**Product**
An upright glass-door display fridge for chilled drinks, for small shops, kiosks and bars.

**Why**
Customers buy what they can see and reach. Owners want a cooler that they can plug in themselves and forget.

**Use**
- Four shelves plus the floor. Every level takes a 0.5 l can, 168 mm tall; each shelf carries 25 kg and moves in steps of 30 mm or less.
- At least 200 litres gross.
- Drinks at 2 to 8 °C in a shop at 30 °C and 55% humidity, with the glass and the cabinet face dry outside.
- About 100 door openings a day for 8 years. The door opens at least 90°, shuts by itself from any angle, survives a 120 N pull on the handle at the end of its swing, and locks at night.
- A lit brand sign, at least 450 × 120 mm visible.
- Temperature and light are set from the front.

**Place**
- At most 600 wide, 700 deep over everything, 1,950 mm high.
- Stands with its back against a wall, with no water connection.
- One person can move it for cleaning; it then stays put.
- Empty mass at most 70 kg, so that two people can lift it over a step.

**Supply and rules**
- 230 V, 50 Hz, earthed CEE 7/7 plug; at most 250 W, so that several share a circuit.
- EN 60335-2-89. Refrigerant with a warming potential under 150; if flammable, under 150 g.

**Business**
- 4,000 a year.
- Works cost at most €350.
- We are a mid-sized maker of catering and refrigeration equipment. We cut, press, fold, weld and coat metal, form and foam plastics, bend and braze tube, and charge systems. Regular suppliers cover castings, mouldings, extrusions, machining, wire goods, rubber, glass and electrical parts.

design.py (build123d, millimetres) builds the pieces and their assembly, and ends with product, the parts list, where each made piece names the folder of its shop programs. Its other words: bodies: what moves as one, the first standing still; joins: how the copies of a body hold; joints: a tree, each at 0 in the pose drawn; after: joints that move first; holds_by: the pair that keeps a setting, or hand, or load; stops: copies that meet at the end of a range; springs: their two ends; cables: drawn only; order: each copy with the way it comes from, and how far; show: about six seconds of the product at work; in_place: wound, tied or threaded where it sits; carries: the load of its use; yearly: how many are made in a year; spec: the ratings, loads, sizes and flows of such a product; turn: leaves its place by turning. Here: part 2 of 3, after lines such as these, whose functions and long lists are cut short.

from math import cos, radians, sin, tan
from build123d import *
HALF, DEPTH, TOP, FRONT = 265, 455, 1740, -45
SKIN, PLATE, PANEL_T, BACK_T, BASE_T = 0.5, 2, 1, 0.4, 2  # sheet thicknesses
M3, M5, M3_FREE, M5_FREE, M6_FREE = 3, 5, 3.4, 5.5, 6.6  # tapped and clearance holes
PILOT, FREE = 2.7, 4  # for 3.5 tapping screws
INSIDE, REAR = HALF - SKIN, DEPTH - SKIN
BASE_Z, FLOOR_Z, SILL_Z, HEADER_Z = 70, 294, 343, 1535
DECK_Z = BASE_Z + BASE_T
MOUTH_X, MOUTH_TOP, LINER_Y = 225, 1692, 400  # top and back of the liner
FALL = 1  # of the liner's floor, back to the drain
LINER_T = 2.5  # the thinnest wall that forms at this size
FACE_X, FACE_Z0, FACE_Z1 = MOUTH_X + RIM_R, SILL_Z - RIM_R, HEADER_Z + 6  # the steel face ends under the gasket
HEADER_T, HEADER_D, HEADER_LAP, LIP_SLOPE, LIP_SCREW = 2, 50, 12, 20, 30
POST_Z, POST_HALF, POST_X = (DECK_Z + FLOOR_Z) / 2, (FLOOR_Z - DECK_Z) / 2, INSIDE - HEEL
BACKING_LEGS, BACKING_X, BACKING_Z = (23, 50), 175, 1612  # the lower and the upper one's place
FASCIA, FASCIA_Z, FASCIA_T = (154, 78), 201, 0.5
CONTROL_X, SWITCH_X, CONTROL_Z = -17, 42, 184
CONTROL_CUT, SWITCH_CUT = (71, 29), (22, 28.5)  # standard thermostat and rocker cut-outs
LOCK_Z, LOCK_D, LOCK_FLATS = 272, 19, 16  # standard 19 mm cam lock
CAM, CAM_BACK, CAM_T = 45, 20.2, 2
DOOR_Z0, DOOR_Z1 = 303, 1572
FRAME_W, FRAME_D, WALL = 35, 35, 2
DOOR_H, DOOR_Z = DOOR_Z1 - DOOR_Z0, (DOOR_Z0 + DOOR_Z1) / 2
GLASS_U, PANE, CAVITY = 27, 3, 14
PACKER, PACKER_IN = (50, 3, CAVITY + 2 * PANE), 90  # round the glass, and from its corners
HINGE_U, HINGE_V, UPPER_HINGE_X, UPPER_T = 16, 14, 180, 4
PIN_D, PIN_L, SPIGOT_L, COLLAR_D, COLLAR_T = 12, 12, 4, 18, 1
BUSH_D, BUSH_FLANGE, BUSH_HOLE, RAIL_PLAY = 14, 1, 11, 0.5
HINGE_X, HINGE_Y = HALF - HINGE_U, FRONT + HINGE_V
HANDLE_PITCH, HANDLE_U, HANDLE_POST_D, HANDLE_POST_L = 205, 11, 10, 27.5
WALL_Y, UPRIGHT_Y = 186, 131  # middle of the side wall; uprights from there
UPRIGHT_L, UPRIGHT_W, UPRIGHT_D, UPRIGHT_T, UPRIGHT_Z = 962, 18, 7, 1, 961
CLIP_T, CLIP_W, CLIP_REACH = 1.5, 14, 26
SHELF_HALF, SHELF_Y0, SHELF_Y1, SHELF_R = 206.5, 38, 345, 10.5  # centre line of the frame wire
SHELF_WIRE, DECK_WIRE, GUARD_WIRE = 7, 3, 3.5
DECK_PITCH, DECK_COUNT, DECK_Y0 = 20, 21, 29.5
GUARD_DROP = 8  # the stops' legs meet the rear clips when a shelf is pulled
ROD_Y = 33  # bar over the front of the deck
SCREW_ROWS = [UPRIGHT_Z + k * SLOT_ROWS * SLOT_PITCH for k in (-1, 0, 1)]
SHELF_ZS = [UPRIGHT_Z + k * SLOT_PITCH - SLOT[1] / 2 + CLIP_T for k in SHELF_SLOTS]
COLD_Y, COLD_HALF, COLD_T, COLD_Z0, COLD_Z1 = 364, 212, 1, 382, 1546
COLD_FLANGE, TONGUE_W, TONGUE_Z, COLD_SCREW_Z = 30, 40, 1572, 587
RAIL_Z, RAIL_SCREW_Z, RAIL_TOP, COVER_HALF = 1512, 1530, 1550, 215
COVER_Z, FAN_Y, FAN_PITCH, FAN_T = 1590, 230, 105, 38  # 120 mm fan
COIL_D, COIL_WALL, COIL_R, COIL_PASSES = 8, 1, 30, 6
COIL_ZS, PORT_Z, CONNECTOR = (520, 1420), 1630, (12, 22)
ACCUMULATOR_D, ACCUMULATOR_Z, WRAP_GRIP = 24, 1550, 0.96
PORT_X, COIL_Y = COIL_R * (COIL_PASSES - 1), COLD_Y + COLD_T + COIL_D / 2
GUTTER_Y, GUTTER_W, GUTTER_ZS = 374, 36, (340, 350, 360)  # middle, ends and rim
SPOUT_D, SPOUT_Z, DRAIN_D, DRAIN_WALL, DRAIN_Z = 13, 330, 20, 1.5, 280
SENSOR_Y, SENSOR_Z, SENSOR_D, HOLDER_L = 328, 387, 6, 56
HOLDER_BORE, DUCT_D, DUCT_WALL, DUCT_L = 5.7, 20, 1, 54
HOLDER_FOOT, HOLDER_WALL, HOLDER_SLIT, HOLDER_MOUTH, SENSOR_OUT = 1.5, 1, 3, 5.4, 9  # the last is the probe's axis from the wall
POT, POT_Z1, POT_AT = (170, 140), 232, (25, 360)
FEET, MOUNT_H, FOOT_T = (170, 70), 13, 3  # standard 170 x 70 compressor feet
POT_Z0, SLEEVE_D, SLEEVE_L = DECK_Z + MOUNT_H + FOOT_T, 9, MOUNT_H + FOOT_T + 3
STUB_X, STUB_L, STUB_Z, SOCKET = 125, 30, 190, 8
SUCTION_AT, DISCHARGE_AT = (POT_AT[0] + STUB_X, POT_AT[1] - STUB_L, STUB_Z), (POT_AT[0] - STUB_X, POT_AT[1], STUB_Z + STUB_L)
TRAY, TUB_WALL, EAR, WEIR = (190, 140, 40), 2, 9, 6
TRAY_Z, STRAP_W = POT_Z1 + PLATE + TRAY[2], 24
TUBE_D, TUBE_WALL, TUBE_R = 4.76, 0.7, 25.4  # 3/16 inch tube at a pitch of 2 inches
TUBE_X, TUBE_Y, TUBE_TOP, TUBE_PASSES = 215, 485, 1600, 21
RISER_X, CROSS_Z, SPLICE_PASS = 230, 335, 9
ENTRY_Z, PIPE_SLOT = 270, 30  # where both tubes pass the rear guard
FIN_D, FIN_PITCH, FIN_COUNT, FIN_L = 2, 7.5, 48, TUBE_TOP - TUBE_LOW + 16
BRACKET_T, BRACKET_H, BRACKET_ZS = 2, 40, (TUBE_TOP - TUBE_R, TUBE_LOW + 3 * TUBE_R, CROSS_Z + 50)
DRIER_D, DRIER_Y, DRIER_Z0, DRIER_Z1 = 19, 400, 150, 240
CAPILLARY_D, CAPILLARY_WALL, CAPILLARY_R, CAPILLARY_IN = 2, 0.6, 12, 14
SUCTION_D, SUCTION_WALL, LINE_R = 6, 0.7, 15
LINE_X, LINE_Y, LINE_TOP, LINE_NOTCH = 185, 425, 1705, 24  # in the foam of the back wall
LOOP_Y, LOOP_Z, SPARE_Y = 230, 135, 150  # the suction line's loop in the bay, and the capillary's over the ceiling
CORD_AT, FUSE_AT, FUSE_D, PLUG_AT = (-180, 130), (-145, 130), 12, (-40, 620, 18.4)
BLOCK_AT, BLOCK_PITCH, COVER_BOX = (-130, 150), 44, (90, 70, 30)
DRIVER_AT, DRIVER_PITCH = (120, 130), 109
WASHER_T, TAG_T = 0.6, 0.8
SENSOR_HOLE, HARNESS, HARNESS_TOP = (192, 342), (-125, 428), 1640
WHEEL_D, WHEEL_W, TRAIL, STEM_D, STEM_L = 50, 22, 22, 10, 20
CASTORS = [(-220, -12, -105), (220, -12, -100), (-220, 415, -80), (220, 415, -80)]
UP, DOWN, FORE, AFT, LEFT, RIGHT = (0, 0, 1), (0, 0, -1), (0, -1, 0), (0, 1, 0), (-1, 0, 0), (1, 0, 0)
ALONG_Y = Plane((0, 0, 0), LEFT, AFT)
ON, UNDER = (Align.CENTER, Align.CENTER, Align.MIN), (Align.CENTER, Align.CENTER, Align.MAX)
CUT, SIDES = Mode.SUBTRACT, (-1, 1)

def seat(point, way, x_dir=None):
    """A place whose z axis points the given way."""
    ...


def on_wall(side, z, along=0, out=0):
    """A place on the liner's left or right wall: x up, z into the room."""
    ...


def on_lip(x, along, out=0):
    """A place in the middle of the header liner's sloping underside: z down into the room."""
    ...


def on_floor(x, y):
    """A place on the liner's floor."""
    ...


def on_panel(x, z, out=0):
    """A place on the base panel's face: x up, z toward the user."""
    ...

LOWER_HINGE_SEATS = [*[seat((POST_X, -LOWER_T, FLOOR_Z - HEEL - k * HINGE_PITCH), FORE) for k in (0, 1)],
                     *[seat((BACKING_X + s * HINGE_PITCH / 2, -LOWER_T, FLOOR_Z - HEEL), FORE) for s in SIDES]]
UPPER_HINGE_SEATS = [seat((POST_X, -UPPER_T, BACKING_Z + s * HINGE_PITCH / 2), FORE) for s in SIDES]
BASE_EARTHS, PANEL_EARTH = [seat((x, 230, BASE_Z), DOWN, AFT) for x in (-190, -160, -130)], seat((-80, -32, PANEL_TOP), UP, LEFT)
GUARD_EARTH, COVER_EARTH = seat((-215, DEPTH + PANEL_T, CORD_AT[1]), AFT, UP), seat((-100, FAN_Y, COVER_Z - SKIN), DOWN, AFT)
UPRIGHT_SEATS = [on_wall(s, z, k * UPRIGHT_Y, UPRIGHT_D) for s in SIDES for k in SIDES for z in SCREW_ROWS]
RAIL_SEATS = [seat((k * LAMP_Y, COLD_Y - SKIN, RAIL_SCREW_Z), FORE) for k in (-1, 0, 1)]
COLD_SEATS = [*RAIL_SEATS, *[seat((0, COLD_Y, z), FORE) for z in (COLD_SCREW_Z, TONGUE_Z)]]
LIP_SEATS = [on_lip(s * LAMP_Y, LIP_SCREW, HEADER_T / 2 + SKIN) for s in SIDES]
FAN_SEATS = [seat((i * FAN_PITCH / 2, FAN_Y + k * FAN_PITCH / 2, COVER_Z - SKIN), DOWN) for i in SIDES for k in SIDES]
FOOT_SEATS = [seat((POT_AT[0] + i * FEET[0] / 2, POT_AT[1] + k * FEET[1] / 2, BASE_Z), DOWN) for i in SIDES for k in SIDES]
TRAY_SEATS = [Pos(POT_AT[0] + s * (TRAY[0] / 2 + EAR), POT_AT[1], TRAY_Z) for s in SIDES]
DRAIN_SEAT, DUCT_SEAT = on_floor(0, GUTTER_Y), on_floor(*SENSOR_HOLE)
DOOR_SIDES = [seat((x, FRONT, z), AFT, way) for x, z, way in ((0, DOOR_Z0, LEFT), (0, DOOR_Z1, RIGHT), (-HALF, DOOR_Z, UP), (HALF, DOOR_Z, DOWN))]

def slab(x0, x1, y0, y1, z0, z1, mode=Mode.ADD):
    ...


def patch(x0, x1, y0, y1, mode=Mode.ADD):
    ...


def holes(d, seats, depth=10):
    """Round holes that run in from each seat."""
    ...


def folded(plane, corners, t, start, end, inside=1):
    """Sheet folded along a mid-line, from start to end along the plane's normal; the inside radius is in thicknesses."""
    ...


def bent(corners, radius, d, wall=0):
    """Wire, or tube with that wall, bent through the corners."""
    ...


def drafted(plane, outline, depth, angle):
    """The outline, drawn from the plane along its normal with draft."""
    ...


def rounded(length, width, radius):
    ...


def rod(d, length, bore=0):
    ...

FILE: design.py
# ---------------------------------------------------------------- Cooling

def make_evaporator_plate():
    x, y, back = COLD_HALF - COLD_T / 2, COLD_Y + COLD_T / 2, COLD_Y + COLD_FLANGE
    with BuildPart() as plate:
        add(folded(Plane.XY, [(-x, back), (-x, y), (x, y), (x, back)], COLD_T, COLD_Z0, COLD_Z1))
        slab(-TONGUE_W / 2, TONGUE_W / 2, COLD_Y, COLD_Y + COLD_T, COLD_Z1, TONGUE_Z + 10)  # holds it while the fan cover is off
        holes(FREE, COLD_SEATS)
    return plate.part

def coil_path():
    """Both ends are at the top, so that no liquid can drain out of it."""
    xs = [2 * COIL_R * k - PORT_X for k in range(COIL_PASSES)]
    turns = [(x, COIL_Y, COIL_ZS[k % 2]) for k in range(COIL_PASSES - 1) for x in xs[k:k + 2]]
    return [(-PORT_X, COIL_Y, PORT_Z), *turns, (PORT_X, COIL_Y, ACCUMULATOR_Z + SOCKET)]


def make_evaporator_coil():
    return bent(coil_path(), COIL_R, COIL_D, COIL_WALL)


PASSES = [(s * (-1) ** k * TUBE_X, TUBE_Y, TUBE_TOP - 2 * TUBE_R * k) for k in range(TUBE_PASSES) for s in SIDES]
SPLICE = (0, TUBE_Y, TUBE_TOP - 2 * TUBE_R * SPLICE_PASS)  # two lengths under 6 m meet in a coupling
UPPER_TUBE_PATH = [(*DISCHARGE_AT[:2], DISCHARGE_AT[2] - SOCKET), (*DISCHARGE_AT[:2], ENTRY_Z), (DISCHARGE_AT[0], TUBE_Y, ENTRY_Z), (DISCHARGE_AT[0], TUBE_Y, CROSS_Z),
                   (-RISER_X, TUBE_Y, CROSS_Z), (-RISER_X, TUBE_Y, TUBE_TOP), *PASSES[1:2 * SPLICE_PASS + 1], SPLICE]
LOWER_TUBE_PATH = [SPLICE, *PASSES[2 * SPLICE_PASS + 1:], (TUBE_X, TUBE_Y, ENTRY_Z), (TUBE_X, DRIER_Y, ENTRY_Z), (TUBE_X, DRIER_Y, DRIER_Z1 - SOCKET)]


def make_upper_condenser_tube():
    return bent(UPPER_TUBE_PATH, TUBE_R, TUBE_D, TUBE_WALL)


def make_lower_condenser_tube():
    return bent(LOWER_TUBE_PATH, TUBE_R, TUBE_D, TUBE_WALL)


def make_condenser_wire():
    return rod(FIN_D, FIN_L)


def make_condenser_bracket():  # its screw is at the origin, on the back plate
    h, out = BRACKET_T / 2, TUBE_Y - TUBE_D / 2 - DEPTH - BACK_T
    with BuildPart() as bracket:
        add(folded(Plane.XY, [(9, h), (-12, h), (-12, out - h), (-52, out - h)], BRACKET_T, -BRACKET_H / 2, BRACKET_H / 2))
        holes(FREE, [seat((0, 0, 0), FORE)])
    return bracket.part


BESIDE_X, U_Y, U_Z = LINE_X + (SUCTION_D + CAPILLARY_D) / 2, DRIER_Y - 2 * CAPILLARY_R, DRIER_Z0 - 22
CAPILLARY_PATH = [(TUBE_X, DRIER_Y, DRIER_Z0 + CAPILLARY_IN), (TUBE_X, DRIER_Y, U_Z), (TUBE_X, U_Y, U_Z), (TUBE_X, U_Y, ENTRY_Z), (BESIDE_X, LINE_Y, ENTRY_Z),
                  (BESIDE_X, LINE_Y, LINE_TOP), (BESIDE_X, SPARE_Y, LINE_TOP), (-PORT_X, SPARE_Y, LINE_TOP), (-PORT_X, COIL_Y, LINE_TOP), (-PORT_X, COIL_Y, PORT_Z + 2)]


def make_capillary():  # 2.6 m, of which 1.4 lie on the suction line and dry its gas
    return bent(CAPILLARY_PATH, CAPILLARY_R, CAPILLARY_D, CAPILLARY_WALL)


LOOP = [(LINE_X, LINE_Y, LOOP_Z), (LINE_X, LOOP_Y, LOOP_Z), (SUCTION_AT[0], LOOP_Y, STUB_Z)]  # lets the compressor rock
SUCTION_PATH = [(PORT_X, COIL_Y, PORT_Z + 2), (PORT_X, COIL_Y, LINE_TOP), (LINE_X, LINE_Y, LINE_TOP), *LOOP, (SUCTION_AT[0], SUCTION_AT[1] + SOCKET, STUB_Z)]


def make_suction_line():
    return bent(SUCTION_PATH, LINE_R, SUCTION_D, SUCTION_WALL)


def make_suction_wrap():  # keeps the line from sweating after a start
    return bent([(LINE_X, LINE_Y, ENTRY_Z - 5), *LOOP, (SUCTION_AT[0], SUCTION_AT[1] - 15, STUB_Z)], LINE_R, SUCTION_D + 12.1, 6)


def make_pipe_seal():  # closes the floor's notch round both pipes before foaming
    with BuildPart() as seal:
        slab(LINE_X - LINE_NOTCH / 2, LINE_X + LINE_NOTCH / 2, LINE_Y - LINE_NOTCH / 2, DEPTH, FLOOR_Z - 6, FLOOR_Z + SKIN)
        holes(SUCTION_D, [Pos(LINE_X, LINE_Y, FLOOR_Z)])
        holes(CAPILLARY_D + 0.2, [Pos(BESIDE_X, LINE_Y, FLOOR_Z)])
    return seal.part

def make_fan_cover():
    """False ceiling that carries the fan; its rear flange is the rail over the evaporator."""
    h, tip = SKIN / 2, on_lip(0, LIP_SCREW - 12, HEADER_T / 2 + SKIN / 2).position
    knee = tip.Y + (COVER_Z - h - tip.Z) / tan(radians(LIP_SLOPE))
    line = [(tip.Y, tip.Z), (knee, COVER_Z - h), (COLD_Y - 55, COVER_Z - h), (COLD_Y - h, RAIL_TOP), (COLD_Y - h, RAIL_Z)]
    with BuildPart() as cover:
        add(folded(Plane.YZ, line, SKIN, -COVER_HALF, COVER_HALF))
        with BuildSketch(Plane((0, FAN_Y, COVER_Z))):  # finger guard
            for y in range(-48, 49, 8):
                reach = round((56 ** 2 - y ** 2) ** 0.5)
                with Locations(*[(s * (reach / 2 + 1.5), y) for s in SIDES]):
                    SlotOverall(reach - 3, 5)
        extrude(amount=-SKIN, mode=CUT)
        holes(FREE, RAIL_SEATS + LIP_SEATS)
        holes(4.5, FAN_SEATS)
        holes(M5_FREE, [COVER_EARTH])
    return cover.part

def gutter_body(inset=0):
    """The trough, which falls to its middle, and the spout, less a wall thickness."""
    low, end, rim = GUTTER_ZS
    half = COLD_HALF + 4
    with BuildPart() as body:
        add(drafted(Plane((0, 0, rim), RIGHT, DOWN), rounded(2 * (half - inset), GUTTER_W - 2 * inset, 5 - inset), rim - low, 1))
        with BuildSketch(Plane.XZ) as fall:
            Polygon((-half, rim), (-half, end + inset), (0, low + inset), (half, end + inset), (half, rim), align=None)
            fillet(fall.vertices().sort_by(Axis.Y)[0], 300)
        extrude(amount=GUTTER_W, both=True, mode=Mode.INTERSECT)
        walls = body.faces().filter_by(lambda face: abs(face.normal_at().Z) < 0.1)
        fillet(walls.edges().filter_by(lambda edge: edge.bounding_box().max.Z < rim - 1), 3 - inset)
        if not inset:  # it stands on two feet, with its spout loose in the drain, and lifts out for cleaning
            for s in SIDES:
                add(drafted(Plane(on_floor(s * 170, GUTTER_Y) * Pos(0, -GUTTER_Y) * Rot(-FALL, 0, 0)), rounded(1.2, 20, 0.5), 12.5, -1.2))
        with Locations((0, 0, SPOUT_Z)):
            Cone(SPOUT_D / 2 - inset - 0.3, SPOUT_D / 2 - inset, low + inset + 1 - SPOUT_Z, align=ON)
    return body.part


def make_gutter():
    with BuildPart() as gutter:
        add(gutter_body())
        add(gutter_body(TUB_WALL), mode=CUT)
    return gutter.part


DRAIN_L = round(DRAIN_SEAT.position.Z - 0.2 - DRAIN_Z)


def make_drain_pipe():  # flush with the liner's floor, so that it takes spills too
    return rod(DRAIN_D, DRAIN_L, DRAIN_D - 2 * DRAIN_WALL)


def make_sensor_duct():  # keeps a way for the probe open through the foam, under a grommet in the liner
    return rod(DUCT_D, DUCT_L, DUCT_D - 2 * DUCT_WALL)


def tub_body(length, width, height, inset=0):
    with BuildPart() as body:
        add(drafted(Plane((0, 0, 0), RIGHT, DOWN), rounded(length - 2 * inset, width - 2 * inset, 10 - inset), height - inset, 2))
        fillet(body.faces().sort_by(Axis.Z)[0].edges(), 4 - inset)
    return body.part


def tub(length, width, height, hole):
    """An open box that hangs from its rim at z = 0, with a screw ear at each end."""
    with BuildPart() as box:
        add(tub_body(length, width, height))
        with BuildSketch(Plane((0, 0, 0), RIGHT, DOWN)):
            SlotOverall(length + 4 * EAR, 2 * EAR)
        extrude(amount=TUB_WALL)
        add(tub_body(length, width, height, TUB_WALL), mode=CUT)
        holes(hole, [Pos(s * (length / 2 + EAR), 0) for s in SIDES])
    return box.part


def make_water_tray():  # sits on the compressor, whose heat dries it
    with BuildPart() as tray:
        add(tub(*TRAY, M5_FREE))
        with BuildSketch(Plane.XZ):  # it overflows at the back, away from the start relay
            Polygon((-11, 0), (-10, -WEIR), (10, -WEIR), (11, 0), align=None)
        extrude(amount=TRAY[1], dir=AFT, mode=CUT)
    return tray.part


def make_terminal_cover():
    with BuildPart() as cover:
        add(tub(*COVER_BOX, M3_FREE))
        with BuildSketch(Plane.XZ):  # a cable notch in each long wall
            Polygon((-21, 0), (-20, -9), (20, -9), (21, 0), align=None)
        extrude(amount=COVER_BOX[1], both=True, mode=CUT)
    return cover.part


def holder_section():  # two jaws, on legs that spring apart for the probe
    leg = HOLDER_SLIT / 2 + HOLDER_WALL
    with BuildSketch() as section:
        patch(-7, 7, 0, HOLDER_FOOT)
        patch(-leg, leg, 0, SENSOR_OUT)
        with Locations((0, SENSOR_OUT)):
            Circle(HOLDER_BORE / 2 + HOLDER_WALL)
            Circle(HOLDER_BORE / 2, mode=CUT)
        patch(-HOLDER_SLIT / 2, HOLDER_SLIT / 2, HOLDER_FOOT, SENSOR_OUT, CUT)
        patch(-HOLDER_MOUTH / 2, HOLDER_MOUTH / 2, SENSOR_OUT, 2 * SENSOR_OUT, CUT)
        fillet(section.vertices().group_by(Axis.Y)[1].sort_by(Axis.X)[1:-1], HOLDER_WALL / 2)
    return section.sketch


def make_sensor_holder():
    with BuildPart() as holder:
        with BuildSketch(Plane.YZ):
            add(holder_section())
        extrude(amount=HOLDER_L / 2, both=True)
    return holder.part


# ---------------------------------------------------------------- Bought parts

def make_screw(d, length, head, height, point=0):
    """Pan head with a cross recess; a tapping screw has a point."""
    with BuildPart() as screw:
        Cylinder(head / 2, height, align=ON)
        fillet(screw.edges().sort_by(Axis.Z)[-1], 0.5 * height)
        with Locations((0, 0, height)):
            Box(0.5 * head, 0.12 * head, height, mode=CUT)
            Box(0.12 * head, 0.5 * head, height, mode=CUT)
        Cylinder(d / 2, length - point, align=UNDER)
        if point:
            with Locations((0, 0, point - length)):
                Cone(0.1 * d, d / 2, point, align=UNDER)
    return screw.part


def make_hexagon(flats, height, d, length=0):
    """A nut, or with a length a bolt."""
    with BuildPart() as part:
        with BuildSketch():
            RegularPolygon(flats / 2, 6, major_radius=False)
        extrude(amount=height)
        if length:
            Cylinder(d / 2, length, align=UNDER)
        else:
            Hole(d / 2)
    return part.part


def make_stiff_nut(flats, height, d, overall):
    """With a nylon insert."""
    with BuildPart() as nut:
        add(make_hexagon(flats, height, d))
        Cylinder(0.46 * flats, overall, align=ON)
        Hole(d / 2)
    return nut.part


def make_weld_nut():  # those in the wall are taped over before foaming
    with BuildPart() as nut:
        Box(9, 9, 4.2, align=ON)
        Hole(M5 / 2)
    return nut.part


def make_cap_screw(d, length, head):
    with BuildPart() as screw:
        Cylinder(head / 2, d, align=ON)
        Cylinder(d / 2, length, align=UNDER)
        with BuildSketch(Plane.XY.offset(d)):
            RegularPolygon((d - 1) / 2, 6, major_radius=False)
        extrude(amount=-0.55 * d, mode=CUT)
    return screw.part


def make_bush():
    with BuildPart() as bush:
        Cylinder(10, BUSH_FLANGE, align=ON)
        Cylinder(BUSH_D / 2, 11, align=UNDER)
        Hole(PIN_D / 2)
    return bush.part


def make_pane():
    with BuildPart() as pane:
        Box(2 * (HALF - GLASS_U), PANE, DOOR_H - 2 * GLASS_U)
    return pane.part


def make_glazing_spacer():
    with BuildPart() as spacer:
        Box(2 * (HALF - GLASS_U), CAVITY, DOOR_H - 2 * GLASS_U)
        Box(2 * (HALF - FRAME_W), CAVITY, DOOR_H - 2 * FRAME_W, mode=CUT)
    return spacer.part


def make_castor_head():
    with BuildPart() as head:
        Cylinder(18, 4, align=UNDER)
        fillet(head.edges().sort_by(Axis.Z)[-1], 2)
        Cylinder(6, 8.4, align=UNDER)
        with Locations((0, 0, -6.4)):
            Cylinder(8.5, 2, align=UNDER)
        Cylinder(STEM_D / 2, STEM_L, align=ON)
    return head.part


AXLE = seat((TRAIL, 0, WHEEL_D / 2 - BASE_Z), AFT)


def make_castor_fork(brake):
    hub, crown, axle = WHEEL_W + 4, -4.2, WHEEL_D / 2 - BASE_Z
    with BuildPart() as fork:
        with BuildSketch(Plane.XY.offset(crown)):
            Circle(18)
            Rectangle(34, hub + 4)
            Circle(6.1, mode=CUT)
        extrude(amount=-2)
        with BuildSketch(*[Plane.XZ.offset(s * (hub / 2 + 1)) for s in SIDES]) as leg:
            Polygon((-17, crown), (-12, axle + 20), (TRAIL - 4, axle - 9), (TRAIL + 10, axle - 3), (TRAIL + 6, axle + 24), (17, crown), align=None)
            fillet(leg.vertices().filter_by(lambda corner: corner.Y < crown - 1), 6)
        extrude(amount=1, both=True)
        with Locations(AXLE):
            Cylinder(5, hub + 8)
            Cylinder(5, hub, mode=CUT)
            Cylinder(3, hub)
        if brake:
            add(folded(Plane.XZ, [(12, axle + 31), (TRAIL + 14, axle + 28), (TRAIL + 30, axle + 32)], 2, -hub / 2, hub / 2))
    return fork.part


def make_castor_wheel():
    with BuildPart() as wheel:
        with Locations(AXLE):
            Cylinder(WHEEL_D / 2, WHEEL_W)
            fillet(wheel.edges().filter_by(GeomType.CIRCLE), 4)
            Cylinder(18, WHEEL_W, mode=CUT)
            Cylinder(18, WHEEL_W / 2)
            Cylinder(7, WHEEL_W + 3.6)
            Hole(3.1)
    return wheel.part


def make_lock_barrel():
    with BuildPart() as barrel:
        Cylinder(LOCK_D / 2, 20, align=UNDER)
        Box(LOCK_D, LOCK_FLATS, 40, mode=Mode.INTERSECT)
        Cylinder(11.5, 2.5, align=ON)
        chamfer(barrel.edges().group_by(Axis.Z)[-1], 1)
        Hole(6.55)
    return barrel.part


def make_lock_plug():
    with BuildPart() as plug:
        with Locations((0, 0, 2.5)):
            Cylinder(6.5, CAM_BACK + 2.5, align=UNDER)
            Box(7.8, 2.3, 32, mode=CUT)  # keyway
    return plug.part


def make_lock_cam():
    with BuildPart() as cam:
        with BuildSketch(Plane.XY.offset(-CAM_BACK)):
            Circle(8)
            with Locations((CAM / 2, 0)):
                RectangleRounded(CAM, 16, 3)
        extrude(amount=-CAM_T)
        with BuildSketch(Plane.XY.offset(-CAM_BACK)):
            RegularPolygon(4, 6, major_radius=False)
        extrude(amount=-5.3)
    return cam.part


def panel_unit(rim, cut, thickness, depth):
    """A bezel and a body with two wedges that snap behind the panel; x is up."""
    behind = FASCIA_T + PANEL_T
    with BuildPart() as unit:
        Box(rim[1], rim[0], thickness, align=ON)
        chamfer(unit.edges().group_by(Axis.Z)[-1], 0.5)
        Box(cut[1] - 0.3, cut[0] - 0.3, depth, align=UNDER)
        with BuildSketch(Plane.XZ):
            Polygon((cut[1] / 2 + 0.5, -behind), (-cut[1] / 2 - 0.5, -behind), (0.2 - cut[1] / 2, -11), (cut[1] / 2 - 0.2, -11), align=None)
        extrude(amount=5, both=True)
    return unit.part


CONTROL_DEPTH, CONTROL_FRONT, CONTROL_PINS = 60, 4, [Pos(0, y, -62) for y in (-25, -15, -5, 15, 25)]  # relay out, neutral, live, probe, probe


def make_controller():
    with BuildPart() as case:
        add(panel_unit((74, 32), CONTROL_CUT, CONTROL_FRONT, CONTROL_DEPTH))
        with Locations((0, 0, CONTROL_FRONT)):
            Box(22, 44, 1, mode=CUT)  # window
            with GridLocations(12, 59, 2, 2):
                Box(8, 8, 1.2)  # keys
    return case.part


def make_controller_digit():
    with BuildPart() as digit:
        with BuildSketch(Plane.XY.offset(CONTROL_FRONT - 0.5)):
            with Locations((0, -12)):
                Rectangle(15, 8)
                with Locations((3.3, 1.6), (-3.3, -1.6)):
                    Rectangle(5, 8, mode=CUT)
        extrude(amount=0.2)
    return digit.part


def make_controller_terminals():
    with BuildPart() as terminals:
        with Locations(*CONTROL_PINS):
            Box(6, 5, 4)
    return terminals.part


SWITCH_PINS = [Pos(x, y, -21.5) for x in (0, 10) for y in (-5.5, 5.5)]
ROCKER_PIVOT = Pos(0, 0, 1.1)


def make_switch():
    with BuildPart() as housing:
        add(panel_unit((25, 31), SWITCH_CUT, 2.2, 17))
        slab(-11.5, 11.5, -8.5, 8.5, -5.6, 3, CUT)
        with Locations(ROCKER_PIVOT * Rot(90, 0, 0)):
            Cylinder(0.65, 21, mode=CUT)
        with Locations(*SWITCH_PINS):
            Box(0.8, 6.3, 9)
    return housing.part


def make_rocker():
    with BuildPart() as rocker:
        with BuildSketch(Plane.XZ):
            Circle(11.3)
            Polygon((0, 1.4), (12, 3), (12, -2), (-12, -2), (-12, 3), align=None, rotation=8, mode=Mode.INTERSECT)
        extrude(amount=8.3, both=True)
        Cylinder(0.6, 20.8, rotation=(90, 0, 0))
    return rocker.part


def make_fan_frame():
    with BuildPart() as frame:
        with BuildSketch(Plane.XY, Plane.XY.offset(FAN_T - 5)):
            RectangleRounded(120, 120, 6)
        extrude(amount=5)
        Cylinder(59.8, FAN_T, align=ON)
        Hole(57.5)
        with Locations((0, 0, FAN_T)):  # motor and struts at the outlet
            Cylinder(32, 5, align=UNDER)
            with PolarLocations(44, 3):
                Box(28, 5, 5, align=UNDER)
        Cylinder(2, FAN_T, align=ON)
        with GridLocations(FAN_PITCH, FAN_PITCH, 2, 2):
            Cylinder(4.5, FAN_T, align=ON)
            Hole(2.15)
    return frame.part


def make_fan_rotor():
    with BuildPart() as rotor:
        with Locations((0, 0, 17)):
            Cylinder(32, 31)
            with PolarLocations(42, 5):
                Box(24, 38, 1.5, rotation=(38, 0, 0))
        Hole(2.05)
    return rotor.part


def make_lamp(pitch):
    """A sealed LED bar along x, with a screw lug at each end."""
    with BuildPart() as lamp:
        Box(pitch + 16, 20, 2, align=ON)
        with BuildSketch(Plane.YZ):
            Circle(10)
            patch(-10, 10, 0, 10, Mode.INTERSECT)
        extrude(amount=pitch / 2 - 10, both=True)
        holes(FREE, [Pos(s * pitch / 2, 0, 2) for s in SIDES])
    return lamp.part


def make_driver():
    with BuildPart() as case:
        Box(100, 35, 26, align=ON)
        fillet(case.edges().filter_by(Axis.Z), 2)
        Box(118, 21, 3, align=ON)
        holes(M3_FREE, [Pos(s * DRIVER_PITCH / 2, 0, 3) for s in SIDES])
    return case.part


def make_terminal_block():
    with BuildPart() as block:
        Box(BLOCK_PITCH + 10, 20, 3, align=ON)
        Box(30, 20, 15, align=ON)
        holes(M3_FREE, [Pos(s * BLOCK_PITCH / 2, 0, 3) for s in SIDES])
        with Locations((-7, 0, 6), (7, 0, 6)):
            Box(6, 20, 6, mode=CUT)
    return block.part


def make_terminal():
    with BuildPart() as terminal:
        Box(6, 16, 6)
    return terminal.part


def make_earth_tag():
    with BuildPart() as tag:
        Cylinder(4, TAG_T, align=ON)
        slab(0, 8, -1.5, 1.5, 0, TAG_T)
        slab(7, 17, -2, 2, 0, 4)
        Hole(2.65)
    return tag.part


def make_grommet(d, t):  # for a hole d in a sheet t; its skin closes round the leads that pierce it
    with BuildPart() as grommet:
        Cylinder(d / 2 + 1.5, 1.5, align=ON)
        Cylinder(d / 2, t, align=UNDER)
        with Locations((0, 0, -t)):
            Cone(d / 2 - 0.3, d / 2 + 0.4, 3, align=UNDER)
        Hole(d / 2 - 1.2)
        Cylinder(d / 2, 0.5, align=ON)
    return grommet.part


def make_gland():
    with BuildPart() as gland:
        add(make_hexagon(19, 3.5, 16, 8))
        Cylinder(7.6, 5.5, align=ON)
        with Locations((0, 0, 5.5)):
            Cylinder(10.6, 19.5, align=ON)
        chamfer(gland.edges().sort_by(Axis.Z)[-1], 3.5)
        Hole(5)
    return gland.part


FUSE_PINS = [Pos(s * 3, 0, -29) for s in SIDES]


def make_fuse_holder():  # its cap unscrews from outside
    with BuildPart() as holder:
        Cylinder(7.5, 3, align=ON)
        Cylinder(6, 11, align=ON)
        Cylinder(FUSE_D / 2, 10, align=UNDER)
        Cylinder(5, 26, align=UNDER)
        with Locations(*FUSE_PINS):
            Box(0.8, 4.8, 6)
    return holder.part


def make_plug():  # CEE 7/7
    with BuildPart() as plug:
        Cylinder(18.4, 21.5, align=ON)
        with Locations((0, 0, 21.5)):
            Cone(18.4, 9, 16.5, align=ON)
        Cylinder(5, 62, align=ON)
        with GridLocations(19, 1, 2, 1):
            Cylinder(2.4, 19, align=UNDER)
    return plug.part


STRAP_SEATS = [Pos(-POT_AT[0], -POT_AT[1]) * place for place in TRAY_SEATS]


def make_compressor():
    """Hermetic pot with its feet, relay box and tray strap; about its middle on the floor."""
    ear, z = TRAY[0] / 2 + EAR, POT_Z1 + PLATE / 2
    rim = TRAY_Z - TUB_WALL - PLATE / 2
    half = [(ear + 8, rim), (ear - 8, rim), (ear - 8, z)]
    with BuildPart() as pot:
        with BuildSketch(Plane.XY.offset(POT_Z0)):
            SlotOverall(*POT)
        extrude(amount=POT_Z1 - POT_Z0)
        fillet(pot.edges().group_by(Axis.Z)[0] + pot.edges().group_by(Axis.Z)[-1], 45)
        with BuildSketch(Plane.XY.offset(160)):  # weld seam
            SlotOverall(POT[0] + 6, POT[1] + 6)
        extrude(amount=5)
        slab(-FEET[0] / 2 - 12, FEET[0] / 2 + 12, -FEET[1] / 2 - 12, FEET[1] / 2 + 12, DECK_Z + MOUNT_H, DECK_Z + MOUNT_H + FOOT_T)
        slab(-30, 30, -POT[1] / 2 - 35, -50, 125, 180)  # start relay and overload
        add(folded(ALONG_Y, half + [(-x, z) for x, z in half[::-1]], PLATE, -STRAP_W / 2, STRAP_W / 2))
        holes(M5_FREE, STRAP_SEATS)
        with GridLocations(*FEET, 2, 2):
            Cylinder(6, POT_Z0 + 1, align=ON, mode=CUT)
        for s, mouth, d in ((-1, DISCHARGE_AT, TUBE_D), (1, SUCTION_AT, SUCTION_D)):  # stubs
            add(bent([Vector(mouth) - Vector(POT_AT), (s * STUB_X, 0, STUB_Z), (s * 70, 0, STUB_Z)], LINE_R, d + 1.6, 0.72))
        add(bent([(50, 0, 140), (105, 0, 140), (105, 50, 140)], LINE_R, 6))  # charging stub, pinched shut and drawn solid
    return pot.part


def make_compressor_mount():
    with BuildPart() as mount:
        Cylinder(11, MOUNT_H, align=ON)
        Cylinder(6, MOUNT_H + FOOT_T, align=ON)
        with Locations((0, 0, MOUNT_H + FOOT_T)):
            Cylinder(8, 3, align=ON)
        Hole(SLEEVE_D / 2)
    return mount.part


def make_drier():
    length = DRIER_Z1 - DRIER_Z0
    with BuildPart() as drier:
        with BuildSketch(Plane.XZ):
            small, large, r = CAPILLARY_D / 2 + 0.08, TUBE_D / 2 + 0.08, DRIER_D / 2
            outer = [(small + 0.8, 0), (small + 0.8, SOCKET), (r, 20), (r, length - 20), (large + 0.8, length - SOCKET), (large + 0.8, length)]
            Polygon(*outer, *[(x - 0.8, z) for x, z in outer[::-1]], align=None)
        revolve(axis=Axis.Z)
    return drier.part


def make_accumulator():  # holds back what liquid reaches the coil's end
    length, r, neck = PORT_Z - ACCUMULATOR_Z, ACCUMULATOR_D / 2, COIL_D / 2
    with BuildPart() as accumulator:
        with BuildSketch(Plane.XZ):
            outer = [(neck + COIL_WALL, 0), (neck + COIL_WALL, SOCKET), (r, 16), (r, length - 32), (neck, length - 24), (neck, length)]
            Polygon(*outer, *[(x - COIL_WALL, z) for x, z in outer[::-1]], align=None)
        revolve(axis=Axis.Z)
    return accumulator.part


def make_connector(d):
    """Joins the aluminium coil to a copper line of diameter d."""
    with BuildPart() as connector:
        Cylinder(CONNECTOR[0] / 2, CONNECTOR[1])
        Hole(d / 2)
        Cylinder(COIL_D / 2, CONNECTOR[1] / 2, align=UNDER, mode=CUT)
    return connector.part


def make_joint_wrap(d):  # wound on under tension, it keeps melt water off the joint of aluminium and copper
    with BuildPart() as wrap:
        Cylinder(CONNECTOR[0] / 2 + 1.5, CONNECTOR[1] + 20)
        Hole(WRAP_GRIP * d / 2)
        Cylinder(WRAP_GRIP * COIL_D / 2, CONNECTOR[1], align=UNDER, mode=CUT)
        Cylinder(CONNECTOR[0] / 2, CONNECTOR[1], mode=CUT)
    return wrap.part


# ---------------------------------------------------------------- Places

POST_PLACES = [Pos(x * INSIDE, y, POST_Z) * Rot(*turn) for x, y, turn in ((-1, SKIN, (0, 180, 0)), (-1, REAR, (0, 0, 180)), (1, SKIN, (0, 0, 0)), (1, REAR, (180, 0, 0)))]
BACKING_PLACES = [seat((BACKING_X, 0, FLOOR_Z), LEFT, UP), Pos(INSIDE, SKIN, BACKING_Z)]
WELD_NUT_SEATS = [seat((x, PLATE + (SKIN if x > FACE_X else 0), z), AFT) for x, _, z in (place.position for place in LOWER_HINGE_SEATS + UPPER_HINGE_SEATS)]

BACKER_PLACES = [*[on_wall(s, z, 0, -LINER_T) for s in SIDES for z in SCREW_ROWS], *[seat((0, LINER_Y + LINER_T, z), FORE, UP) for z in (RAIL_SCREW_Z, COLD_SCREW_Z, TONGUE_Z)],
                 on_lip(0, LIP_SCREW, -HEADER_T / 2) * Rot(0, 0, 90)]
PACKER_PLACES = [side * Pos(s * (length / 2 - PACKER_IN), GLASS_U - PACKER[1] / 2, HINGE_V) for side, length in zip(DOOR_SIDES, (2 * HALF, 2 * HALF, DOOR_H, DOOR_H)) for s in SIDES]
CLIP_PLACES = [on_wall(s, z, k * UPRIGHT_Y, UPRIGHT_D) for z in SHELF_ZS for s in SIDES for k in SIDES]

CASTOR_PLACES = [Pos(x, y, BASE_Z) * Rot(0, 0, turn) for x, y, turn in CASTORS]
HANDLE_SEATS = [seat((HANDLE_U - HALF, FRONT + WALL + HANDLE_POST_L, DOOR_Z + s * HANDLE_PITCH / 2), AFT) for s in SIDES]
BUSH_SEATS = [seat((HINGE_X, HINGE_Y, DOOR_Z0), DOWN), Pos(HINGE_X, HINGE_Y, DOOR_Z1)]
LOCK, SWITCH, CONTROL = on_panel(0, LOCK_Z), on_panel(SWITCH_X, CONTROL_Z, FASCIA_T), on_panel(CONTROL_X, CONTROL_Z, FASCIA_T)
CORD_SEAT, FUSE_SEAT = (seat((x, DEPTH + PANEL_T, z), AFT, RIGHT) for x, z in (CORD_AT, FUSE_AT))
SENSOR = on_wall(1, SENSOR_Z, SENSOR_Y - WALL_Y)
PLUG = seat(PLUG_AT, LEFT, AFT)
FIN_XS = [s * (k + 1.5) * FIN_PITCH for s in SIDES for k in range(FIN_COUNT // 2)]
DECK_XS = [(k - (DECK_COUNT - 1) / 2) * DECK_PITCH for k in range(DECK_COUNT)]
BAR_AT = [*[(SHELF_Y0 + k * (SHELF_Y1 - SHELF_Y0) / 3, 0) for k in (1, 2)], (ROD_Y, SHELF_WIRE + DECK_WIRE)]
DRIVER, BLOCK = Pos(*DRIVER_AT, DECK_Z), Pos(*BLOCK_AT, DECK_Z)
MOUNT_PLACES = [Pos(place.position) * Pos(0, 0, BASE_T) for place in FOOT_SEATS]
EARTHS = [*[(place, BASE_T) for place in BASE_EARTHS], (PANEL_EARTH, PANEL_T), (GUARD_EARTH, PANEL_T), (COVER_EARTH, SKIN)]  # each on a spot masked from the paint
TAG_PLACES = [place * Rot(180, 0, 0) * Pos(0, 0, t + WASHER_T) for place, t in EARTHS]


# ---------------------------------------------------------------- Product

def copies(name, count, first=1):
    return [f"{name}-{k}" for k in range(first, first + count)]


def made(name, material, finish, **more):
    return {name: {"folder": name.lower().replace(" ", "_"), "material": material, "finish": finish, **more}}


def bought(name, what, material=None, finish=None, grams=None, **more):
    known = {"material": material, "finish": finish, "grams": grams}
    return {name: {"bought": what, **{key: value for key, value in known.items() if value}, **more}}


def tapped(d, pitch, seats, start, end, male=False):
    return [{"male": male, "d": d, "pitch": pitch, "from": (place * Pos(0, 0, -start)).position, "to": (place * Pos(0, 0, -end)).position} for place in seats]


def put(names, way, travel):
    return {"put": names.split(", ") if isinstance(names, str) else names, "from": way, "travel": travel}


def lead_in(names, *path):
    return {"put": names.split(", ") if isinstance(names, str) else names, "path": path}


def group(name, first, *steps):
    return {"group": name, "steps": [{"put": first.split(", ")}, *steps]}


def axis(place):
    return place.z_axis.direction


def cable(d, finish, *corners):
    points = [Vector(corner.position if isinstance(corner, Location) else corner) for corner in corners]
    ways = [(points[min(k + 1, len(points) - 1)] - point).normalized() + (point - points[max(k - 1, 0)]).normalized() if 0 < k < len(points) - 1
            else points[1] - points[0] if k == 0 else point - points[-2] for k, point in enumerate(points)]
    return {"d": d, "finish": finish, "through": [["frame", point, way.normalized()] for point, way in zip(points, ways)]}


def from_block(pole, shift):
    """Out of the front of the live (-1) or neutral (1) terminal and through the cover's notch."""
    return [BLOCK * Pos(7 * pole, -8, 6), BLOCK * Pos(7 * pole + shift, -30, 5), BLOCK * Pos(7 * pole + shift, -50, 5)]


def riser(dx, dy):
    """From the bay up the back wall, buried in the foam, and into the room over the fan cover."""
    x, y = HARNESS[0] + dx, HARNESS[1] + dy
    return [(x, 300, 230), (x, y, FLOOR_Z - 20), (x, y, FLOOR_Z + 20), (x, y, HARNESS_TOP - 60), (x, y, HARNESS_TOP - 30), (x, LINER_Y + 8, HARNESS_TOP + dy), (x, LINER_Y - 15, HARNESS_TOP + dy)]


def shelf_joins(k):
    frame, wires, (*bars, front) = f"Shelf frame-{k + 1}", copies("Shelf wire", DECK_COUNT, k * DECK_COUNT + 1), copies("Shelf bar", 3, 3 * k + 1)
    return [*[[part, frame, "weld"] for part in wires + bars + copies("Shelf stop", 2, 2 * k + 1)], *[[wire, part, "weld"] for wire in wires for part in (front, *bars)],
            [f"Label strip-{k + 1}", front, "snap"], *[[frame, clip, "rests"] for clip in copies("Shelf clip", 4, 4 * k + 1)]]


def shelf_steps(k):
    return [group(f"shelf {k + 1}", f"Shelf frame-{k + 1}", put(copies("Shelf bar", 2, 3 * k + 1), UP, 20), put(copies("Shelf stop", 2, 2 * k + 1), AFT, 20),
                  put(copies("Shelf wire", DECK_COUNT, k * DECK_COUNT + 1), UP, 50), put(f"Shelf bar-{3 * k + 3}", UP, 50)),
            lead_in(f"@shelf {k + 1}", (0, 0, GUARD_DROP + 4), (0, -380, 0)), lead_in(f"Label strip-{k + 1}", (0, 0, 25), (0, -100, 0))]


def clip_step(k, place):
    """Goes in nose up, and is swung down until its tab enters the lower slot."""
    pivot, across = (place * Pos(CLIP_T, 0, CLIP_T - UPRIGHT_T)).position, place.y_axis.direction
    return {"put": [f"Shelf clip-{k + 1}"], "turn": {"at": pivot, "axis": across, "angle": 65}, "path": [axis(place) * 15, (0, -380, 0)]}


def earth_steps(k, outside, *path):
    """A stud: the screw goes in from outside, and washer, tag and nut follow the path."""
    return [put(f"Earth screw-{k}", outside, 20), *[lead_in(f"Earth {part}-{k}", *path) for part in ("washer", "tag", "nut")]]


WHITE, STEEL, STRONG, GALVANISED, ALLOY = "white paint", "steel DC01", "structural steel S355", "galvanised steel DX51D", "aluminium 6063-T6"
SHORT_SCREW, STAINLESS = "TAPPING 3.5x9.5", ("stainless steel 304", "stainless steel")
TOOTHED, FUSE = ("toothed lock washer M5, DIN 6798 A", "spring steel, zinc plated", "zinc steel", 0.3), "panel fuse holder 5 x 20, 250 V, with fuse T 6.3 A and insulated tabs"
CASTOR, BRAKED = "swivel castor 50 x 22 polyamide, stem M10 x 20, 70 kg", "swivel castor 50 x 22 polyamide, stem M10 x 20, brake, 70 kg"
GLAZING, COMPRESSOR = "sealed glazing unit 476 x 1215, 3-14-3, toughened", "hermetic compressor R600a, 230 V 140 W, with start relay, overload, mounts and sleeves"
LOCK_NAME, FAN = "quarter-turn cam lock, barrel 19 by 20, straight cam 45", "evaporator fan 230 V 18 W, axial, 120 square by 38"
THERMOSTAT, ROCKER = "digital refrigeration thermostat 74 x 32, 230 V, relay 16 A", "green illuminated rocker switch, 2 poles, 230 V 16 A, snap-in"
TERMINALS = "mains terminal block, 2 poles, 10 mm2, 450 V, 57 A"
BROWN, BLUE, GREEN, BLACK, GREY = "brown plastic", "blue plastic", "green plastic", "black rubber", "light grey plastic"
CASTOR_NAMES = [(f"{kind} castor head-{k}", f"{kind} castor fork-{k}", f"{kind} castor wheel-{k}") for kind in ("Front", "Rear") for k in (1, 2)]
STEM = tapped(STEM_D, 1.5, [Pos()], 0, -STEM_L, True)
KEYS, BUTYL = [*copies("Corner key", 3), "Closer key-1"], ("butyl rubber", BLACK)
NUT_CARRIERS = ["Post-3", "Hinge backing-1", "Hinge backing-2"]
FINS, TUBES = copies("Condenser wire", 2 * FIN_COUNT), ["Upper condenser tube-1", "Lower condenser tube-1"]
RAILS, SEALS = ["Bottom rail-1", "Top rail-1", "Handle stile-1", "Hinge stile-1"], copies("Short glazing seal", 2) + copies("Long glazing seal", 2)
GASKETS, MAGNETS = copies("Short gasket", 2) + copies("Long gasket", 2), copies("Short magnet", 2) + copies("Long magnet", 2)
SPLIT = CORD_SEAT * Pos(0, 0, -15)
CORD_TAG, REAR_TAG, FRONT_TAG, PANEL_TAG, GUARD_TAG, COVER_TAG = [place * Pos(17, 0, 2) for place in TAG_PLACES]
RELAY_BOX = Pos(POT_AT[0], POT_AT[1] - POT[1] / 2 - 35, 150)
FAN_LEADS = Pos(0, FAN_Y + 59, COVER_Z + FAN_T - 2)

product = {
    "name": "Glass-door display fridge",
    "yearly": 4000,
    "pieces": {
        **made("Left side", STEEL, WHITE), **made("Right side", STEEL, WHITE), **made("Top", STEEL, WHITE), **made("Floor", STEEL, WHITE),
        **made("Base", STRONG, WHITE), **made("Castor plate", STRONG, WHITE), **made("Side foot", STRONG, WHITE),
        **made("Post", STEEL, WHITE), **made("Hinge backing", STRONG, WHITE), **made("Panel ledge", STEEL, WHITE),
        **made("Back", GALVANISED, "zinc steel"), **made("Liner", "HIPS", "white plastic"), **made("Backing strip", GALVANISED, "zinc steel"),
        **made("Insulation", "foam", "#eee6c8 plastic"), **made("Header insulation", "foam", "#eee6c8 plastic"), **made("Header liner", "ABS", "white plastic"),
        **made("Front panel", STEEL, WHITE), **made("Control hood", STEEL, WHITE), **made("Fascia", "PC", "#5a5862 plastic"), **made("Rear guard", GALVANISED, "zinc steel"),
        **made("Light box", STEEL, WHITE), **made("Canopy face", "PC", "white plastic"), **made("Canopy end", "ABS", "white plastic"),
        **made("Bottom rail", ALLOY, WHITE), **made("Top rail", ALLOY, WHITE), **made("Handle stile", ALLOY, WHITE), **made("Hinge stile", ALLOY, WHITE),
        **made("Corner key", ALLOY, "aluminium"), **made("Short glazing seal", "rubber EPDM", GREY), **made("Long glazing seal", "rubber EPDM", GREY),
        **made("Short gasket", "TPE", GREY), **made("Long gasket", "TPE", GREY),
        **made("Handle", "stainless steel 304", "polished stainless steel"), **made("Handle post", "stainless steel 304", "polished stainless steel"),
        **made("Lower hinge", STRONG, "zinc steel"), **made("Upper hinge", STRONG, "zinc steel"), **made("Hinge pin", STRONG, "zinc steel"),
        **made("Closer key", ALLOY, "aluminium"), **made("Closer pin", STRONG, "zinc steel"), **made("Closer anchor", STRONG, "zinc steel"),
        **made("Torsion rod", "stainless spring steel 301", "stainless steel", flexible=True),
        **made("Upright", "stainless steel 430", "stainless steel"), **made("Shelf clip", "stainless steel 304", "stainless steel"),
        **{k: v for name in ("frame", "bar", "wire", "stop") for k, v in made(f"Shelf {name}", STRONG, WHITE).items()},
        **made("Label strip", "PVC", "white plastic"), **made("Evaporator plate", "aluminium 3003-H14", WHITE), **made("Evaporator coil", "aluminium 3003-H14", "aluminium"),
        **made("Upper condenser tube", STEEL, "black paint"), **made("Lower condenser tube", STEEL, "black paint"),
        **made("Condenser wire", "mild steel S235", "black paint"), **made("Condenser bracket", STEEL, "black paint"),
        **made("Capillary", "copper", "copper"), **made("Suction line", "copper", "copper"), **made("Fan cover", GALVANISED, WHITE),
        **made("Gutter", "ABS", "white plastic"), **made("Water tray", "PP", "black plastic"), **made("Terminal cover", "ABS V0", "black plastic"),
        **made("Sensor holder", "PVC", "white plastic", flexible=True), **made("Sensor duct", "PVC", "white plastic"), **made("Drain pipe", "ABS", "white plastic"),
        **bought("Pane", GLAZING, "glass", "clear", 4340), **bought("Glazing spacer", GLAZING, "aluminium", "aluminium", 400),
        **bought("Glazing packer", "glazing packer 50 x 20, picked from 1 to 5 thick to suit the unit", "PVC", GREY, 4),
        **bought("Short magnet", "flexible magnet strip 9 x 2.5", "ferrite rubber", BLACK, 40), **bought("Long magnet", "flexible magnet strip 9 x 2.5, long", "ferrite rubber", BLACK, 100),
        **bought("Hinge bush", "flanged plain bush 12 x 14 x 12, flange 20, plastic", "filled pa6 with solid lubricant", "dark grey plastic", 0.9),
        **bought("Stop pin", "ISO 8740 pin 10 x 24, full-length grooves", "steel, zinc plated", "zinc steel", 15),
        **bought("Weld nut", "square weld nut M5, DIN 928", "mild steel S235", WHITE, 2, threads=tapped(M5, 0.8, [Pos()], 0, -4.2)),
        **bought("Front castor head", BRAKED, "zinc steel", "zinc steel", 37, threads=STEM), **bought("Rear castor head", CASTOR, "zinc steel", "zinc steel", 37, threads=STEM),
        **bought("Front castor fork", BRAKED, "zinc steel", "zinc steel", 80), **bought("Rear castor fork", CASTOR, "zinc steel", "zinc steel", 65),
        **bought("Front castor wheel", BRAKED, "pa6", "black plastic", 36), **bought("Rear castor wheel", CASTOR, "pa6", "black plastic", 36),
        **bought("Lock barrel", LOCK_NAME, "zinc die-cast", "chrome", 21, threads=tapped(LOCK_D, 1, [Pos()], 0, 20, True)),
        **bought("Lock plug", LOCK_NAME, "zinc die-cast", "zinc steel", 16), **bought("Lock cam", LOCK_NAME, "zinc steel", "zinc steel", 12),
        **bought("Lock nut", LOCK_NAME, "zinc steel", "zinc steel", 3, threads=tapped(LOCK_D, 1, [Pos()], 0, -3)),
        **bought("Controller", THERMOSTAT, "abs", "black plastic", 130), **bought("Controller digit", THERMOSTAT, "acrylic", "blue, lit", 0.1),
        **bought("Controller terminals", THERMOSTAT, "brass", "brass", 5), **bought("Sensor", "NTC probe 10k, 6 x 40", "stainless steel", "stainless steel", 8),
        **bought("Lamp switch", ROCKER, "pa66", "black plastic", 11), **bought("Rocker", ROCKER, "pc", "#3fc45a plastic", 4),
        **bought("Fan frame", FAN, "die-cast aluminium", "black paint", 341), **bought("Fan rotor", FAN, "steel hub with pa6 blades", "dark grey plastic", 209),
        **bought("Canopy lamp", "sealed LED bar 12 V 4 W, 396 long", "pc", "white, lit", 60), **bought("Side lamp", "sealed LED bar 12 V 9 W, 956 long", "pc", "white, lit", 140),
        **bought("LED driver", "constant voltage LED driver 12 V, 20 W, 118 x 35 x 26", "white plastic, potted", "white plastic", 160),
        **bought("Terminal block", TERMINALS, "pa6", "white plastic", 10), **bought("Terminal", TERMINALS, "brass", "brass", 4),
        **bought("Earth tag", "crimp ring terminal M5, 0.5-1.5 mm2", "copper, tinned", "tin", 1),
        **bought("Earth screw", "ISO7045 M5x10"), **bought("Earth washer", *TOOTHED), **bought("Earth nut", "ISO4032 M5"),
        **bought("Fuse holder", FUSE, "pa66", "black plastic", 6, threads=tapped(FUSE_D, 1, [Pos()], 0, 10, True)),
        **bought("Fuse nut", FUSE, "pa66", "black plastic", 0.3, threads=tapped(FUSE_D, 1, [Pos()], 0, -3)),
        **bought("Grommet", "snap-in membrane grommet for a 16 mm hole", "TPE", BLACK, 0.6),
        **bought("Liner grommet", "snap-in membrane grommet for a 16 mm hole, 2.5 mm panel", "TPE", BLACK, 0.8), **bought("Foam plug", "snap-in blind grommet for a 25 mm hole", "TPE", BLACK, 1),
        **bought("Cord gland", "GLAND M16"), **bought("Gland nut", "nylon lock nut M16 x 1.5", "pa6", "black plastic", 1, threads=tapped(16, 1.5, [Pos()], 0, -5)),
        **bought("Plug", "moulded earthed mains plug CEE 7/7 with a 3 x 1 mm2 cord, 230 V 10 A", "pvc", "black plastic", 196),
        **bought("Compressor", COMPRESSOR, "mild steel S235", "black paint", 6800), **bought("Compressor mount", COMPRESSOR, "rubber", BLACK, 8),
        **bought("Mount sleeve", COMPRESSOR, "zinc steel", "zinc steel", 5), **bought("Suction wrap", "self-adhesive foam tape 3 x 50, two layers", "foam", BLACK, 10),
        **bought("Drier", "filter drier 10 g, 4.76 to 2", "copper", "copper", 35), **bought("Coupling", "brazing coupling for 3/16 inch tube", "copper", "copper", 2),
        **bought("Inlet connector", "crimp tube connector 8 to 2", "aluminium", "aluminium", 5), **bought("Outlet connector", "crimp tube connector 8 to 6", "aluminium", "aluminium", 4),
        **bought("Accumulator", "evaporator accumulator 24 x 80, for 8 mm tube", "aluminium 3003-H14", "aluminium", 12), **bought("Pipe seal", "butyl mastic tape", *BUTYL, 9),
        **bought("Header tape", "double-sided acrylic foam tape 12 x 0.8", "foam", GREY, 3),
        **bought("Inlet wrap", "self-amalgamating butyl tape, on the inlet", *BUTYL, 5), **bought("Outlet wrap", "self-amalgamating butyl tape, on the outlet", *BUTYL, 4),
        **bought("Evaporator spacer", "round spacer M4 x 35, bore 4.3, outside 10, nylon", "nylon", "white plastic", 2.5),
        **bought("Upright spacer", "self-adhesive round spacer M4 x 6, bore 4.3, outside 13, nylon", "nylon", "white plastic", 0.8),
        **bought("Hinge screw", "ISO7045 M5x12"), **bought("Bay screw", "ISO7045 M3x6"), **bought("Panel foot screw", "ISO7045 M3x6"),  # each with a nylon patch to DIN 267-28, put in dry
        **{name: {"bought": SHORT_SCREW} for name in ("Back screw", "Bracket screw", "End screw", "Canopy screw", "Light box screw", "Panel screw", "Guard screw")},
        **bought("Upright screw", "TAPPING 3.5x16", *STAINLESS), **bought("Evaporator screw", "TAPPING 3.5x45", *STAINLESS),
        **bought("Lamp screw", SHORT_SCREW, *STAINLESS), **bought("Cover screw", SHORT_SCREW, *STAINLESS),
        **bought("Handle screw", "ISO4762 M5x65"), **bought("Handle washer", *TOOTHED), **bought("Castor nut", "ISO7040 M10"),
        **bought("Fan screw", "ISO7045 M4x45"), **bought("Fan nut", "ISO10511 M4"), **bought("Tray screw", "ISO7045 M5x12"), **bought("Tray nut", "ISO7040 M5"),
        **bought("Compressor bolt", "ISO4017 M6x35"), **bought("Compressor nut", "ISO7040 M6"),
        **bought("Compressor washer", "large or penny washer ISO7093 M6, 18 x 1.6, zinc steel", "zinc steel", "zinc steel", 2.8),
    },
    "bodies": {
        "frame": [],
        "door": [*RAILS, *SEALS, *GASKETS, *MAGNETS, *KEYS, *copies("Pane", 2), "Glazing spacer-1", *copies("Glazing packer", len(PACKER_PLACES)), "Handle-1", "Closer anchor-1", "Torsion rod-1",
                 *copies("Handle post", 4), *copies("Handle washer", 2), *copies("Handle screw", 2), *copies("Hinge bush", 2), "Stop pin-1"],
        "cam": ["Lock plug-1", "Lock cam-1"], "rocker": ["Rocker-1"], "rotor": ["Fan rotor-1"],
        **{f"fork {k}": [fork] for k, (_, fork, _) in enumerate(CASTOR_NAMES, 1)}, **{f"wheel {k}": [wheel] for k, (_, _, wheel) in enumerate(CASTOR_NAMES, 1)},
    },
    "joins": [
        # spot welds; the four butt seams of the face, under the gasket, are also welded shut and dressed flush
        *[[part, side, "weld"] for side in ("Left side-1", "Right side-1") for part in ("Floor-1", "Top-1")],
        *[[f"Post-{k}", "Left side-1" if k < 3 else "Right side-1", "weld"] for k in (1, 2, 3, 4)],
        ["Panel ledge-1", "Floor-1", "weld"], ["Hinge backing-1", "Floor-1", "weld"], ["Hinge backing-2", "Right side-1", "weld"], ["Control hood-1", "Front panel-1", "weld"],
        *[[f"Weld nut-{k + 1}", NUT_CARRIERS[k // 2], "weld"] for k in range(len(WELD_NUT_SEATS))],
        # arc welds
        *[[part, "Base-1", "weld"] for part in copies("Post", 4) + copies("Castor plate", 4) + ["Side foot-1"]], ["Hinge pin-1", "Lower hinge-1", "weld"], ["Closer pin-1", "Upper hinge-1", "weld"],
        ["Accumulator-1", "Evaporator coil-1", "weld"],
        # no glue: the foam itself bonds to shell and liner as it sets, and buries the strips, pipes and leads
        *[["Insulation-1", part, "glue"] for part in ("Left side-1", "Right side-1", "Top-1", "Floor-1", "Back-1", "Liner-1", "Drain pipe-1", "Sensor duct-1")],
        *[["Header insulation-1", part, "glue"] for part in ("Top-1", "Liner-1", "Header liner-1")],
        # solvent cement
        *[[part, "Liner-1", "glue"] for part in ("Drain pipe-1", "Sensor holder-1")], ["Gutter-1", "Liner-1", "rests"],
        # self-adhesive faces, tape and mastic
        *[[strip, "Liner-1", "glue"] for strip in copies("Backing strip", 9)], ["Backing strip-10", "Header liner-1", "glue"], *[["Header tape-1", part, "glue"] for part in ("Header liner-1", "Top-1")],
        *[[spacer, f"Upright-{k // 3 + 1}", "glue"] for k, spacer in enumerate(copies("Upright spacer", len(UPRIGHT_SEATS)))],
        *[[packer, "Glazing spacer-1", "glue"] for packer in copies("Glazing packer", len(PACKER_PLACES))],
        ["Fascia-1", "Front panel-1", "glue"], ["Suction wrap-1", "Suction line-1", "glue"], ["Pipe seal-1", "Suction line-1", "glue"],
        ["Inlet wrap-1", "Inlet connector-1", "glue"], ["Outlet wrap-1", "Outlet connector-1", "glue"],
        # bedded in heat-conducting epoxy, whose fillet is left out
        *[[part, "Evaporator plate-1", "glue"] for part in ("Evaporator coil-1", *copies("Evaporator spacer", len(COLD_SEATS)))],
        ["Grommet-1", "Floor-1", "snap"], ["Grommet-2", "Top-1", "snap"], *[[grommet, "Liner-1", "snap"] for grommet in copies("Liner grommet", 2)], ["Foam plug-1", "Back-1", "snap"],
        ["Sensor-1", "Sensor holder-1", "snap"], ["Controller-1", "Front panel-1", "snap"], ["Lamp switch-1", "Front panel-1", "snap"],
        # at their nominal sizes: the bushes come oversize, with a collar behind each flange, and the stop pin's grooves stand proud
        ["Hinge bush-1", "Corner key-3", "press"], ["Hinge bush-2", "Closer key-1", "press"], ["Stop pin-1", "Corner key-3", "press"],
        # the crimper drives the frame's walls into the keys; its dents are left out
        *[[key, rail, "crimp"] for k, key in enumerate(KEYS) for rail in (RAILS[k % 2], RAILS[2 + k // 2])], ["Closer anchor-1", RAILS[3], "crimp"],
        # the darts catch behind the lips of the grooves; the mitres are welded on a hot plate
        *[[gasket, rail, "snap"] for gasket, rail in zip(GASKETS, RAILS)], *[[short, long, "weld"] for short in GASKETS[:2] for long in GASKETS[2:]],
        *[[f"Shelf clip-{k + 1}", f"Upright-{k % 4 + 1}", "rests"] for k in range(len(CLIP_PLACES))],  # hooked in, and locked by the load
        *[join for k in range(len(SHELF_ZS)) for join in shelf_joins(k)],  # resistance welds at the crossings
        *[[fin, tube, "weld"] for fin in FINS for tube in TUBES], *[[f"Condenser bracket-{k}", TUBES[k // 5], "weld"] for k in range(1, 7)],
        # silver-brazed by torch, not soft-soldered
        [TUBES[0], "Compressor-1", "solder"], *[[tube, "Coupling-1", "solder"] for tube in TUBES], [TUBES[1], "Drier-1", "solder"],
        ["Capillary-1", "Drier-1", "solder"], ["Suction line-1", "Compressor-1", "solder"],
        ["Capillary-1", "Suction line-1", "solder"],  # soft-soldered along the back wall, as a heat exchanger
        # swaged cold, with an anaerobic sealant
        ["Inlet connector-1", "Evaporator coil-1", "crimp"], ["Inlet connector-1", "Capillary-1", "crimp"],
        ["Outlet connector-1", "Accumulator-1", "crimp"], ["Outlet connector-1", "Suction line-1", "crimp"],
    ],
